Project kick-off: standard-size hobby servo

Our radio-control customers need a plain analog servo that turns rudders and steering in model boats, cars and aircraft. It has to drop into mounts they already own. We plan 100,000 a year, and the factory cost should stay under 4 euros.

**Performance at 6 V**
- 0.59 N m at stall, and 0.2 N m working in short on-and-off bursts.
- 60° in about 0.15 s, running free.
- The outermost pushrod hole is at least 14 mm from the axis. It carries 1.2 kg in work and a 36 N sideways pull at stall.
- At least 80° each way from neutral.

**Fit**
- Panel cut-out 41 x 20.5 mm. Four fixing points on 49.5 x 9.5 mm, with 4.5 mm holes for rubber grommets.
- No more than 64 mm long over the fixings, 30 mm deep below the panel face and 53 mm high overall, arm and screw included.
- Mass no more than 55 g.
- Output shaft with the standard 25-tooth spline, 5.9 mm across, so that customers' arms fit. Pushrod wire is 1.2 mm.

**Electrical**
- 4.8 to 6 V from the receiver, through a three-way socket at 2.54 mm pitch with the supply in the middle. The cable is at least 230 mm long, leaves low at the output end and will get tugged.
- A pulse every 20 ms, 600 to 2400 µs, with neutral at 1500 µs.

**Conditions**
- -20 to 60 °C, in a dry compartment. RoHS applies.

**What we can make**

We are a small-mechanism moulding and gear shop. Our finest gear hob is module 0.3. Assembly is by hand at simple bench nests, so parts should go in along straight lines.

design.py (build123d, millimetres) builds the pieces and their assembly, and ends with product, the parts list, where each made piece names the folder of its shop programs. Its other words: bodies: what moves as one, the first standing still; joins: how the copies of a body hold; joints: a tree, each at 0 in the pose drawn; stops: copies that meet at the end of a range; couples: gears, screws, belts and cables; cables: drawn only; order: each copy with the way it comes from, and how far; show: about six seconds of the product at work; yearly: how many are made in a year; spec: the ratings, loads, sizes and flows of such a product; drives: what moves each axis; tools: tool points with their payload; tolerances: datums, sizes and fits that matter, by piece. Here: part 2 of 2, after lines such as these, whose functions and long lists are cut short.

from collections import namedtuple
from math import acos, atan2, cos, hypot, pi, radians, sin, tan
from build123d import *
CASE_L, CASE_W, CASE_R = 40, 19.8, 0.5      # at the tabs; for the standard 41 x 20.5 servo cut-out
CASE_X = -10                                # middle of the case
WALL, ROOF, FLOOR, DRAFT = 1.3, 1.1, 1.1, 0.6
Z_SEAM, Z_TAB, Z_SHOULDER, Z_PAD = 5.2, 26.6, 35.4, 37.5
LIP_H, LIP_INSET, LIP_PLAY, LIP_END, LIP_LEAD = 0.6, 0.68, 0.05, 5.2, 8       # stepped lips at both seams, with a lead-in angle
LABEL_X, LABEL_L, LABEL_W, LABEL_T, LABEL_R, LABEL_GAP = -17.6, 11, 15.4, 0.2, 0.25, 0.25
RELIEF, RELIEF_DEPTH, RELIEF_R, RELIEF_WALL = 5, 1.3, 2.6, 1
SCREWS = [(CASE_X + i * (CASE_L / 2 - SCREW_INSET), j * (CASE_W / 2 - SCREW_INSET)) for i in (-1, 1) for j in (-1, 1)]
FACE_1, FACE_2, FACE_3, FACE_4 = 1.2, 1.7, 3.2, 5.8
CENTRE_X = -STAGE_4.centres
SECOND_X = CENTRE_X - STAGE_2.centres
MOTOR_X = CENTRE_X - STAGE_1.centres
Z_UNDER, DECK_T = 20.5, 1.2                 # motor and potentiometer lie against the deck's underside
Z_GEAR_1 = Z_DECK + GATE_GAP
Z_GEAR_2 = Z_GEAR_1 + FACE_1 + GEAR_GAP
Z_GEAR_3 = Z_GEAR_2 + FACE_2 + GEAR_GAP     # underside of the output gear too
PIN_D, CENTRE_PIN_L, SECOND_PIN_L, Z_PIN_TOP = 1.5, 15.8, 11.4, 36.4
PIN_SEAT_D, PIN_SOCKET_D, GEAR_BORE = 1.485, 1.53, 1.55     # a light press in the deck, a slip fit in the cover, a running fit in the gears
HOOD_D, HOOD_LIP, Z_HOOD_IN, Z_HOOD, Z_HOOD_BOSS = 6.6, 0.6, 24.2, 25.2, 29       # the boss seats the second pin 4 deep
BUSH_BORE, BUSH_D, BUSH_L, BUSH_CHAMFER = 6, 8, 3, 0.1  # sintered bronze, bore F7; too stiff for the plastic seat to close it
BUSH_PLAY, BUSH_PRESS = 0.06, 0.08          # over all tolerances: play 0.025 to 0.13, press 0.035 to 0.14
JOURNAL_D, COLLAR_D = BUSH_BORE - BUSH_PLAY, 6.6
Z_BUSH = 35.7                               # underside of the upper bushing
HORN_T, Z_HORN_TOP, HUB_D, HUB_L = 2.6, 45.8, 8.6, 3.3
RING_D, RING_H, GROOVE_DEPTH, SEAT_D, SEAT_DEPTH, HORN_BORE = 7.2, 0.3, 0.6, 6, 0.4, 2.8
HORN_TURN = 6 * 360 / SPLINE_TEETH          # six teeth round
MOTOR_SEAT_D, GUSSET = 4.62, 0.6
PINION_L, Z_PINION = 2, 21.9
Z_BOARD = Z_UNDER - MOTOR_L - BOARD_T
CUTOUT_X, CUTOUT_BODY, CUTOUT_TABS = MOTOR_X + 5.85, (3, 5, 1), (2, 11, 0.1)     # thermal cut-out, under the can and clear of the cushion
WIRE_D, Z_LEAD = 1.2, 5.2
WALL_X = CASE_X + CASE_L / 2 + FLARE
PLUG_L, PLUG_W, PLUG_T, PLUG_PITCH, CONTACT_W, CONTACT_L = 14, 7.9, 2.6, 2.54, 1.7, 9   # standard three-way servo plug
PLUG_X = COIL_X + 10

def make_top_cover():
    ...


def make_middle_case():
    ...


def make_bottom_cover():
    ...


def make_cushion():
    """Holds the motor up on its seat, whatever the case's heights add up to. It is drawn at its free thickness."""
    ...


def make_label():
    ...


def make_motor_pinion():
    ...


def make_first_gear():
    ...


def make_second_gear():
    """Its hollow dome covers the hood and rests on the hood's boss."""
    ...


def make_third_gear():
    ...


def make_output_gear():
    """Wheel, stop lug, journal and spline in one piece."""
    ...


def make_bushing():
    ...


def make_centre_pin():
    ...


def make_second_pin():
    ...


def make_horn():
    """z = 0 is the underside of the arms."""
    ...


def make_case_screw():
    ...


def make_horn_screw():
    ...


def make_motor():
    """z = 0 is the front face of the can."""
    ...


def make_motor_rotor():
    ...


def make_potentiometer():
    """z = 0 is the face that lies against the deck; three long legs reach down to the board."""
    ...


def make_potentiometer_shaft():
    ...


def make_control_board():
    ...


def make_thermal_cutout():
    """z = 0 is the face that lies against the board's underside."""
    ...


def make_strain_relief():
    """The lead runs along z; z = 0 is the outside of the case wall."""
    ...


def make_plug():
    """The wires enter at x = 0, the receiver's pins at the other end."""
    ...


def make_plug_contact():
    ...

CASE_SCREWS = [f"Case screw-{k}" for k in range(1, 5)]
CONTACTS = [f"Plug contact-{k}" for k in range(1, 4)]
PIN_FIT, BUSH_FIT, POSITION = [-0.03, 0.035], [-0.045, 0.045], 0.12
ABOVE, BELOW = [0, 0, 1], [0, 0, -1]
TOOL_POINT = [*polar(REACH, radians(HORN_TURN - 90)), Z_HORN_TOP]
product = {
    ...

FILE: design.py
    "order": [
        {"put": ["Middle case-1"]},
        {"put": ["Centre pin-1", "Second pin-1"], "from": ABOVE, "travel": 12},
        {"group": "motor", "steps": [{"put": ["Motor-1", "Motor rotor-1"]}, {"put": ["Motor pinion-1"], "from": ABOVE, "travel": 5}]},
        {"put": ["@motor"], "from": BELOW, "travel": 24},
        {"put": ["Potentiometer-1", "Potentiometer shaft-1"], "from": BELOW, "travel": 32},
        # The case is still open below: it stands on a nest that backs motor and potentiometer while the gears go on.
        {"put": ["First gear-1"], "from": ABOVE, "travel": 18},
        {"put": ["Second gear-1"], "from": ABOVE, "travel": 18},
        {"group": "shaft", "steps": [{"put": ["Output gear-1"]}, {"put": ["Bushing-2"], "from": BELOW, "travel": 5}]},
        {"put": ["@shaft"], "from": ABOVE, "travel": 14},
        {"put": ["Third gear-1"], "from": ABOVE, "travel": 20},
        {"group": "cover", "steps": [{"put": ["Top cover-1"]}, {"put": ["Bushing-1"], "from": BELOW, "travel": 14}]},
        {"put": ["@cover"], "from": ABOVE, "travel": 20},
        # The board is soldered last, to parts that sit in their seats, and neutral is trimmed from below.
        # It comes with the thermal cut-out and the lead soldered in (lead-free SAC305), its plug on and the strain relief threaded on; plug and relief are listed later
        {"group": "board", "steps": [{"put": ["Control board-1"]}, {"put": ["Thermal cutout-1"], "from": BELOW, "travel": 5}]},
        {"put": ["@board"], "from": BELOW, "travel": 14},
        {"put": ["Strain relief-1"], "from": BELOW, "travel": 8},
        {"group": "base", "steps": [{"put": ["Bottom cover-1"]}, {"put": ["Cushion-1"], "from": ABOVE, "travel": 8}]},
        {"put": ["@base"], "from": BELOW, "travel": 8},
        {"put": CASE_SCREWS, "from": BELOW, "travel": 35},
        {"put": ["Label-1"], "from": ABOVE, "travel": 10},
        {"put": ["Horn-1"], "from": ABOVE, "travel": 8},
        {"put": ["Horn screw-1"], "from": ABOVE, "travel": 12},
        {"put": ["Plug-1", *CONTACTS], "from": ABOVE, "travel": 10},
    ],
    "show": [{"move": {"output": angle}, "seconds": seconds} for angle, seconds in ((45, 0.8), (-45, 1), (90, 1.4), (-90, 1.8), (0, 1))],
    # Every mesh has one gear on the centre pin, so its hole is the datum of the other axes.
    "tolerances": {
        "Middle case": {"datums": [[CASE_X, CASE_W / 2 - LIP_INSET / 2, Z_TAB], [CENTRE_X, PIN_SEAT_D / 2, Z_GEAR_1 - 1], [0, JOURNAL_D / 2, Z_GEAR_3 + 1]],
                        "features": [{"at": [CENTRE_X, 0, Z_GEAR_1 - 1], "d": PIN_SEAT_D, "size": PIN_FIT},
                                     {"at": [SECOND_X, 0, Z_HOOD_BOSS - 1], "d": PIN_SEAT_D, "size": PIN_FIT, "position": POSITION},
                                     {"at": [MOTOR_X, 0, Z_UNDER + 0.7], "d": MOTOR_SEAT_D, "size": [-0.035, 0.04], "position": POSITION},
                                     {"at": [0, 0, Z_GEAR_3 + 1], "d": JOURNAL_D, "size": BUSH_FIT, "position": POSITION}]},
        "Top cover": {"datums": [[CASE_X, CASE_W / 2 - LIP_INSET / 2, Z_TAB], [CENTRE_X, PIN_SOCKET_D / 2, Z_PIN_TOP - 0.4], [0, (BUSH_D - BUSH_PRESS) / 2, Z_BUSH + BUSH_L / 2]],
                      "features": [{"at": [CENTRE_X, 0, Z_PIN_TOP - 0.4], "d": PIN_SOCKET_D, "size": PIN_FIT},
                                   {"at": [SECOND_X, 0, Z_PIN_TOP - 0.4], "d": PIN_SOCKET_D, "size": PIN_FIT, "position": POSITION},
                                   {"at": [0, 0, Z_BUSH + BUSH_L / 2], "d": BUSH_D - BUSH_PRESS, "size": BUSH_FIT, "position": POSITION}]},
        **{name: {"features": [{"at": [0, 0, z], "d": GEAR_BORE, "size": PIN_FIT}]} for name, z in (("First gear", FACE_1), ("Second gear", 2 * FACE_3), ("Third gear", FACE_3))},
        "Output gear": {"features": [{"at": [0, 0, BUSH_L / 2], "d": BUSH_D - BUSH_PRESS, "size": BUSH_FIT},
                                     {"at": [0, 0, Z_BUSH + BUSH_L / 2 - Z_GEAR_3], "d": JOURNAL_D, "size": BUSH_FIT}]},
    },
    "spec": {"grams": 48, "volts": 6, "celsius": [-20, 60],
             "loads": [{"joint": "output", "newton_metres": 0.59}, {"on": "Horn-1", "newtons": 36, "way": [0, 1, 0], "at": TOOL_POINT}]},
}

if __name__ == "__main__":
    bushing, case_screw, contact = make_bushing(), make_case_screw(), make_plug_contact()
    assembly = Compound(children=[
        Location((0, 0, 0)) * make_middle_case(),  # Middle case-1
        Location((0, 0, 0)) * make_top_cover(),  # Top cover-1
        Location((0, 0, 0)) * make_bottom_cover(),  # Bottom cover-1
        *[Location((x, y, RELIEF_DEPTH), (180, 0, 0)) * case_screw for x, y in SCREWS],  # Case screw
        Location((LABEL_X, 0, Z_PAD - LABEL_T)) * make_label(),  # Label-1
        Location((MOTOR_X, 0, FLOOR)) * make_cushion(),  # Cushion-1
        Location((MOTOR_X, 0, Z_UNDER)) * make_motor(),  # Motor-1
        Location((MOTOR_X, 0, Z_UNDER)) * make_motor_rotor(),  # Motor rotor-1
        Location((MOTOR_X, 0, Z_PINION)) * make_motor_pinion(),  # Motor pinion-1
        Location((CENTRE_X, 0, Z_PIN_TOP - CENTRE_PIN_L)) * make_centre_pin(),  # Centre pin-1
        Location((SECOND_X, 0, Z_PIN_TOP - SECOND_PIN_L)) * make_second_pin(),  # Second pin-1
        Location((CENTRE_X, 0, Z_GEAR_1)) * make_first_gear(),  # First gear-1
        Location((SECOND_X, 0, Z_GEAR_2)) * make_second_gear(),  # Second gear-1
        Location((CENTRE_X, 0, Z_GEAR_3)) * make_third_gear(),  # Third gear-1
        Location((0, 0, Z_GEAR_3)) * make_output_gear(),  # Output gear-1
        Location((0, 0, Z_BUSH)) * bushing,  # Bushing-1
        Location((0, 0, Z_GEAR_3)) * bushing,  # Bushing-2
        Location((0, 0, Z_UNDER)) * make_potentiometer(),  # Potentiometer-1
        Location((0, 0, Z_UNDER)) * make_potentiometer_shaft(),  # Potentiometer shaft-1
        Location((0, 0, Z_BOARD)) * make_control_board(),  # Control board-1
        Location((CUTOUT_X, 0, Z_BOARD)) * make_thermal_cutout(),  # Thermal cutout-1
        Plane((WALL_X, 0, Z_LEAD), x_dir=(0, 1, 0), z_dir=(1, 0, 0)).location * make_strain_relief(),  # Strain relief-1
        Location((PLUG_X, 0, PLUG_T / 2)) * make_plug(),  # Plug-1
        *[Location((PLUG_X + PLUG_L - 1, lane * PLUG_PITCH, PLUG_T / 2)) * contact for lane in (1, 0, -1)],  # Plug contact
        Location((0, 0, Z_HORN_TOP - HORN_T), (0, 0, HORN_TURN)) * make_horn(),  # Horn-1
        Location((0, 0, Z_HORN_TOP - SEAT_DEPTH)) * make_horn_screw(),  # Horn screw-1
    ])
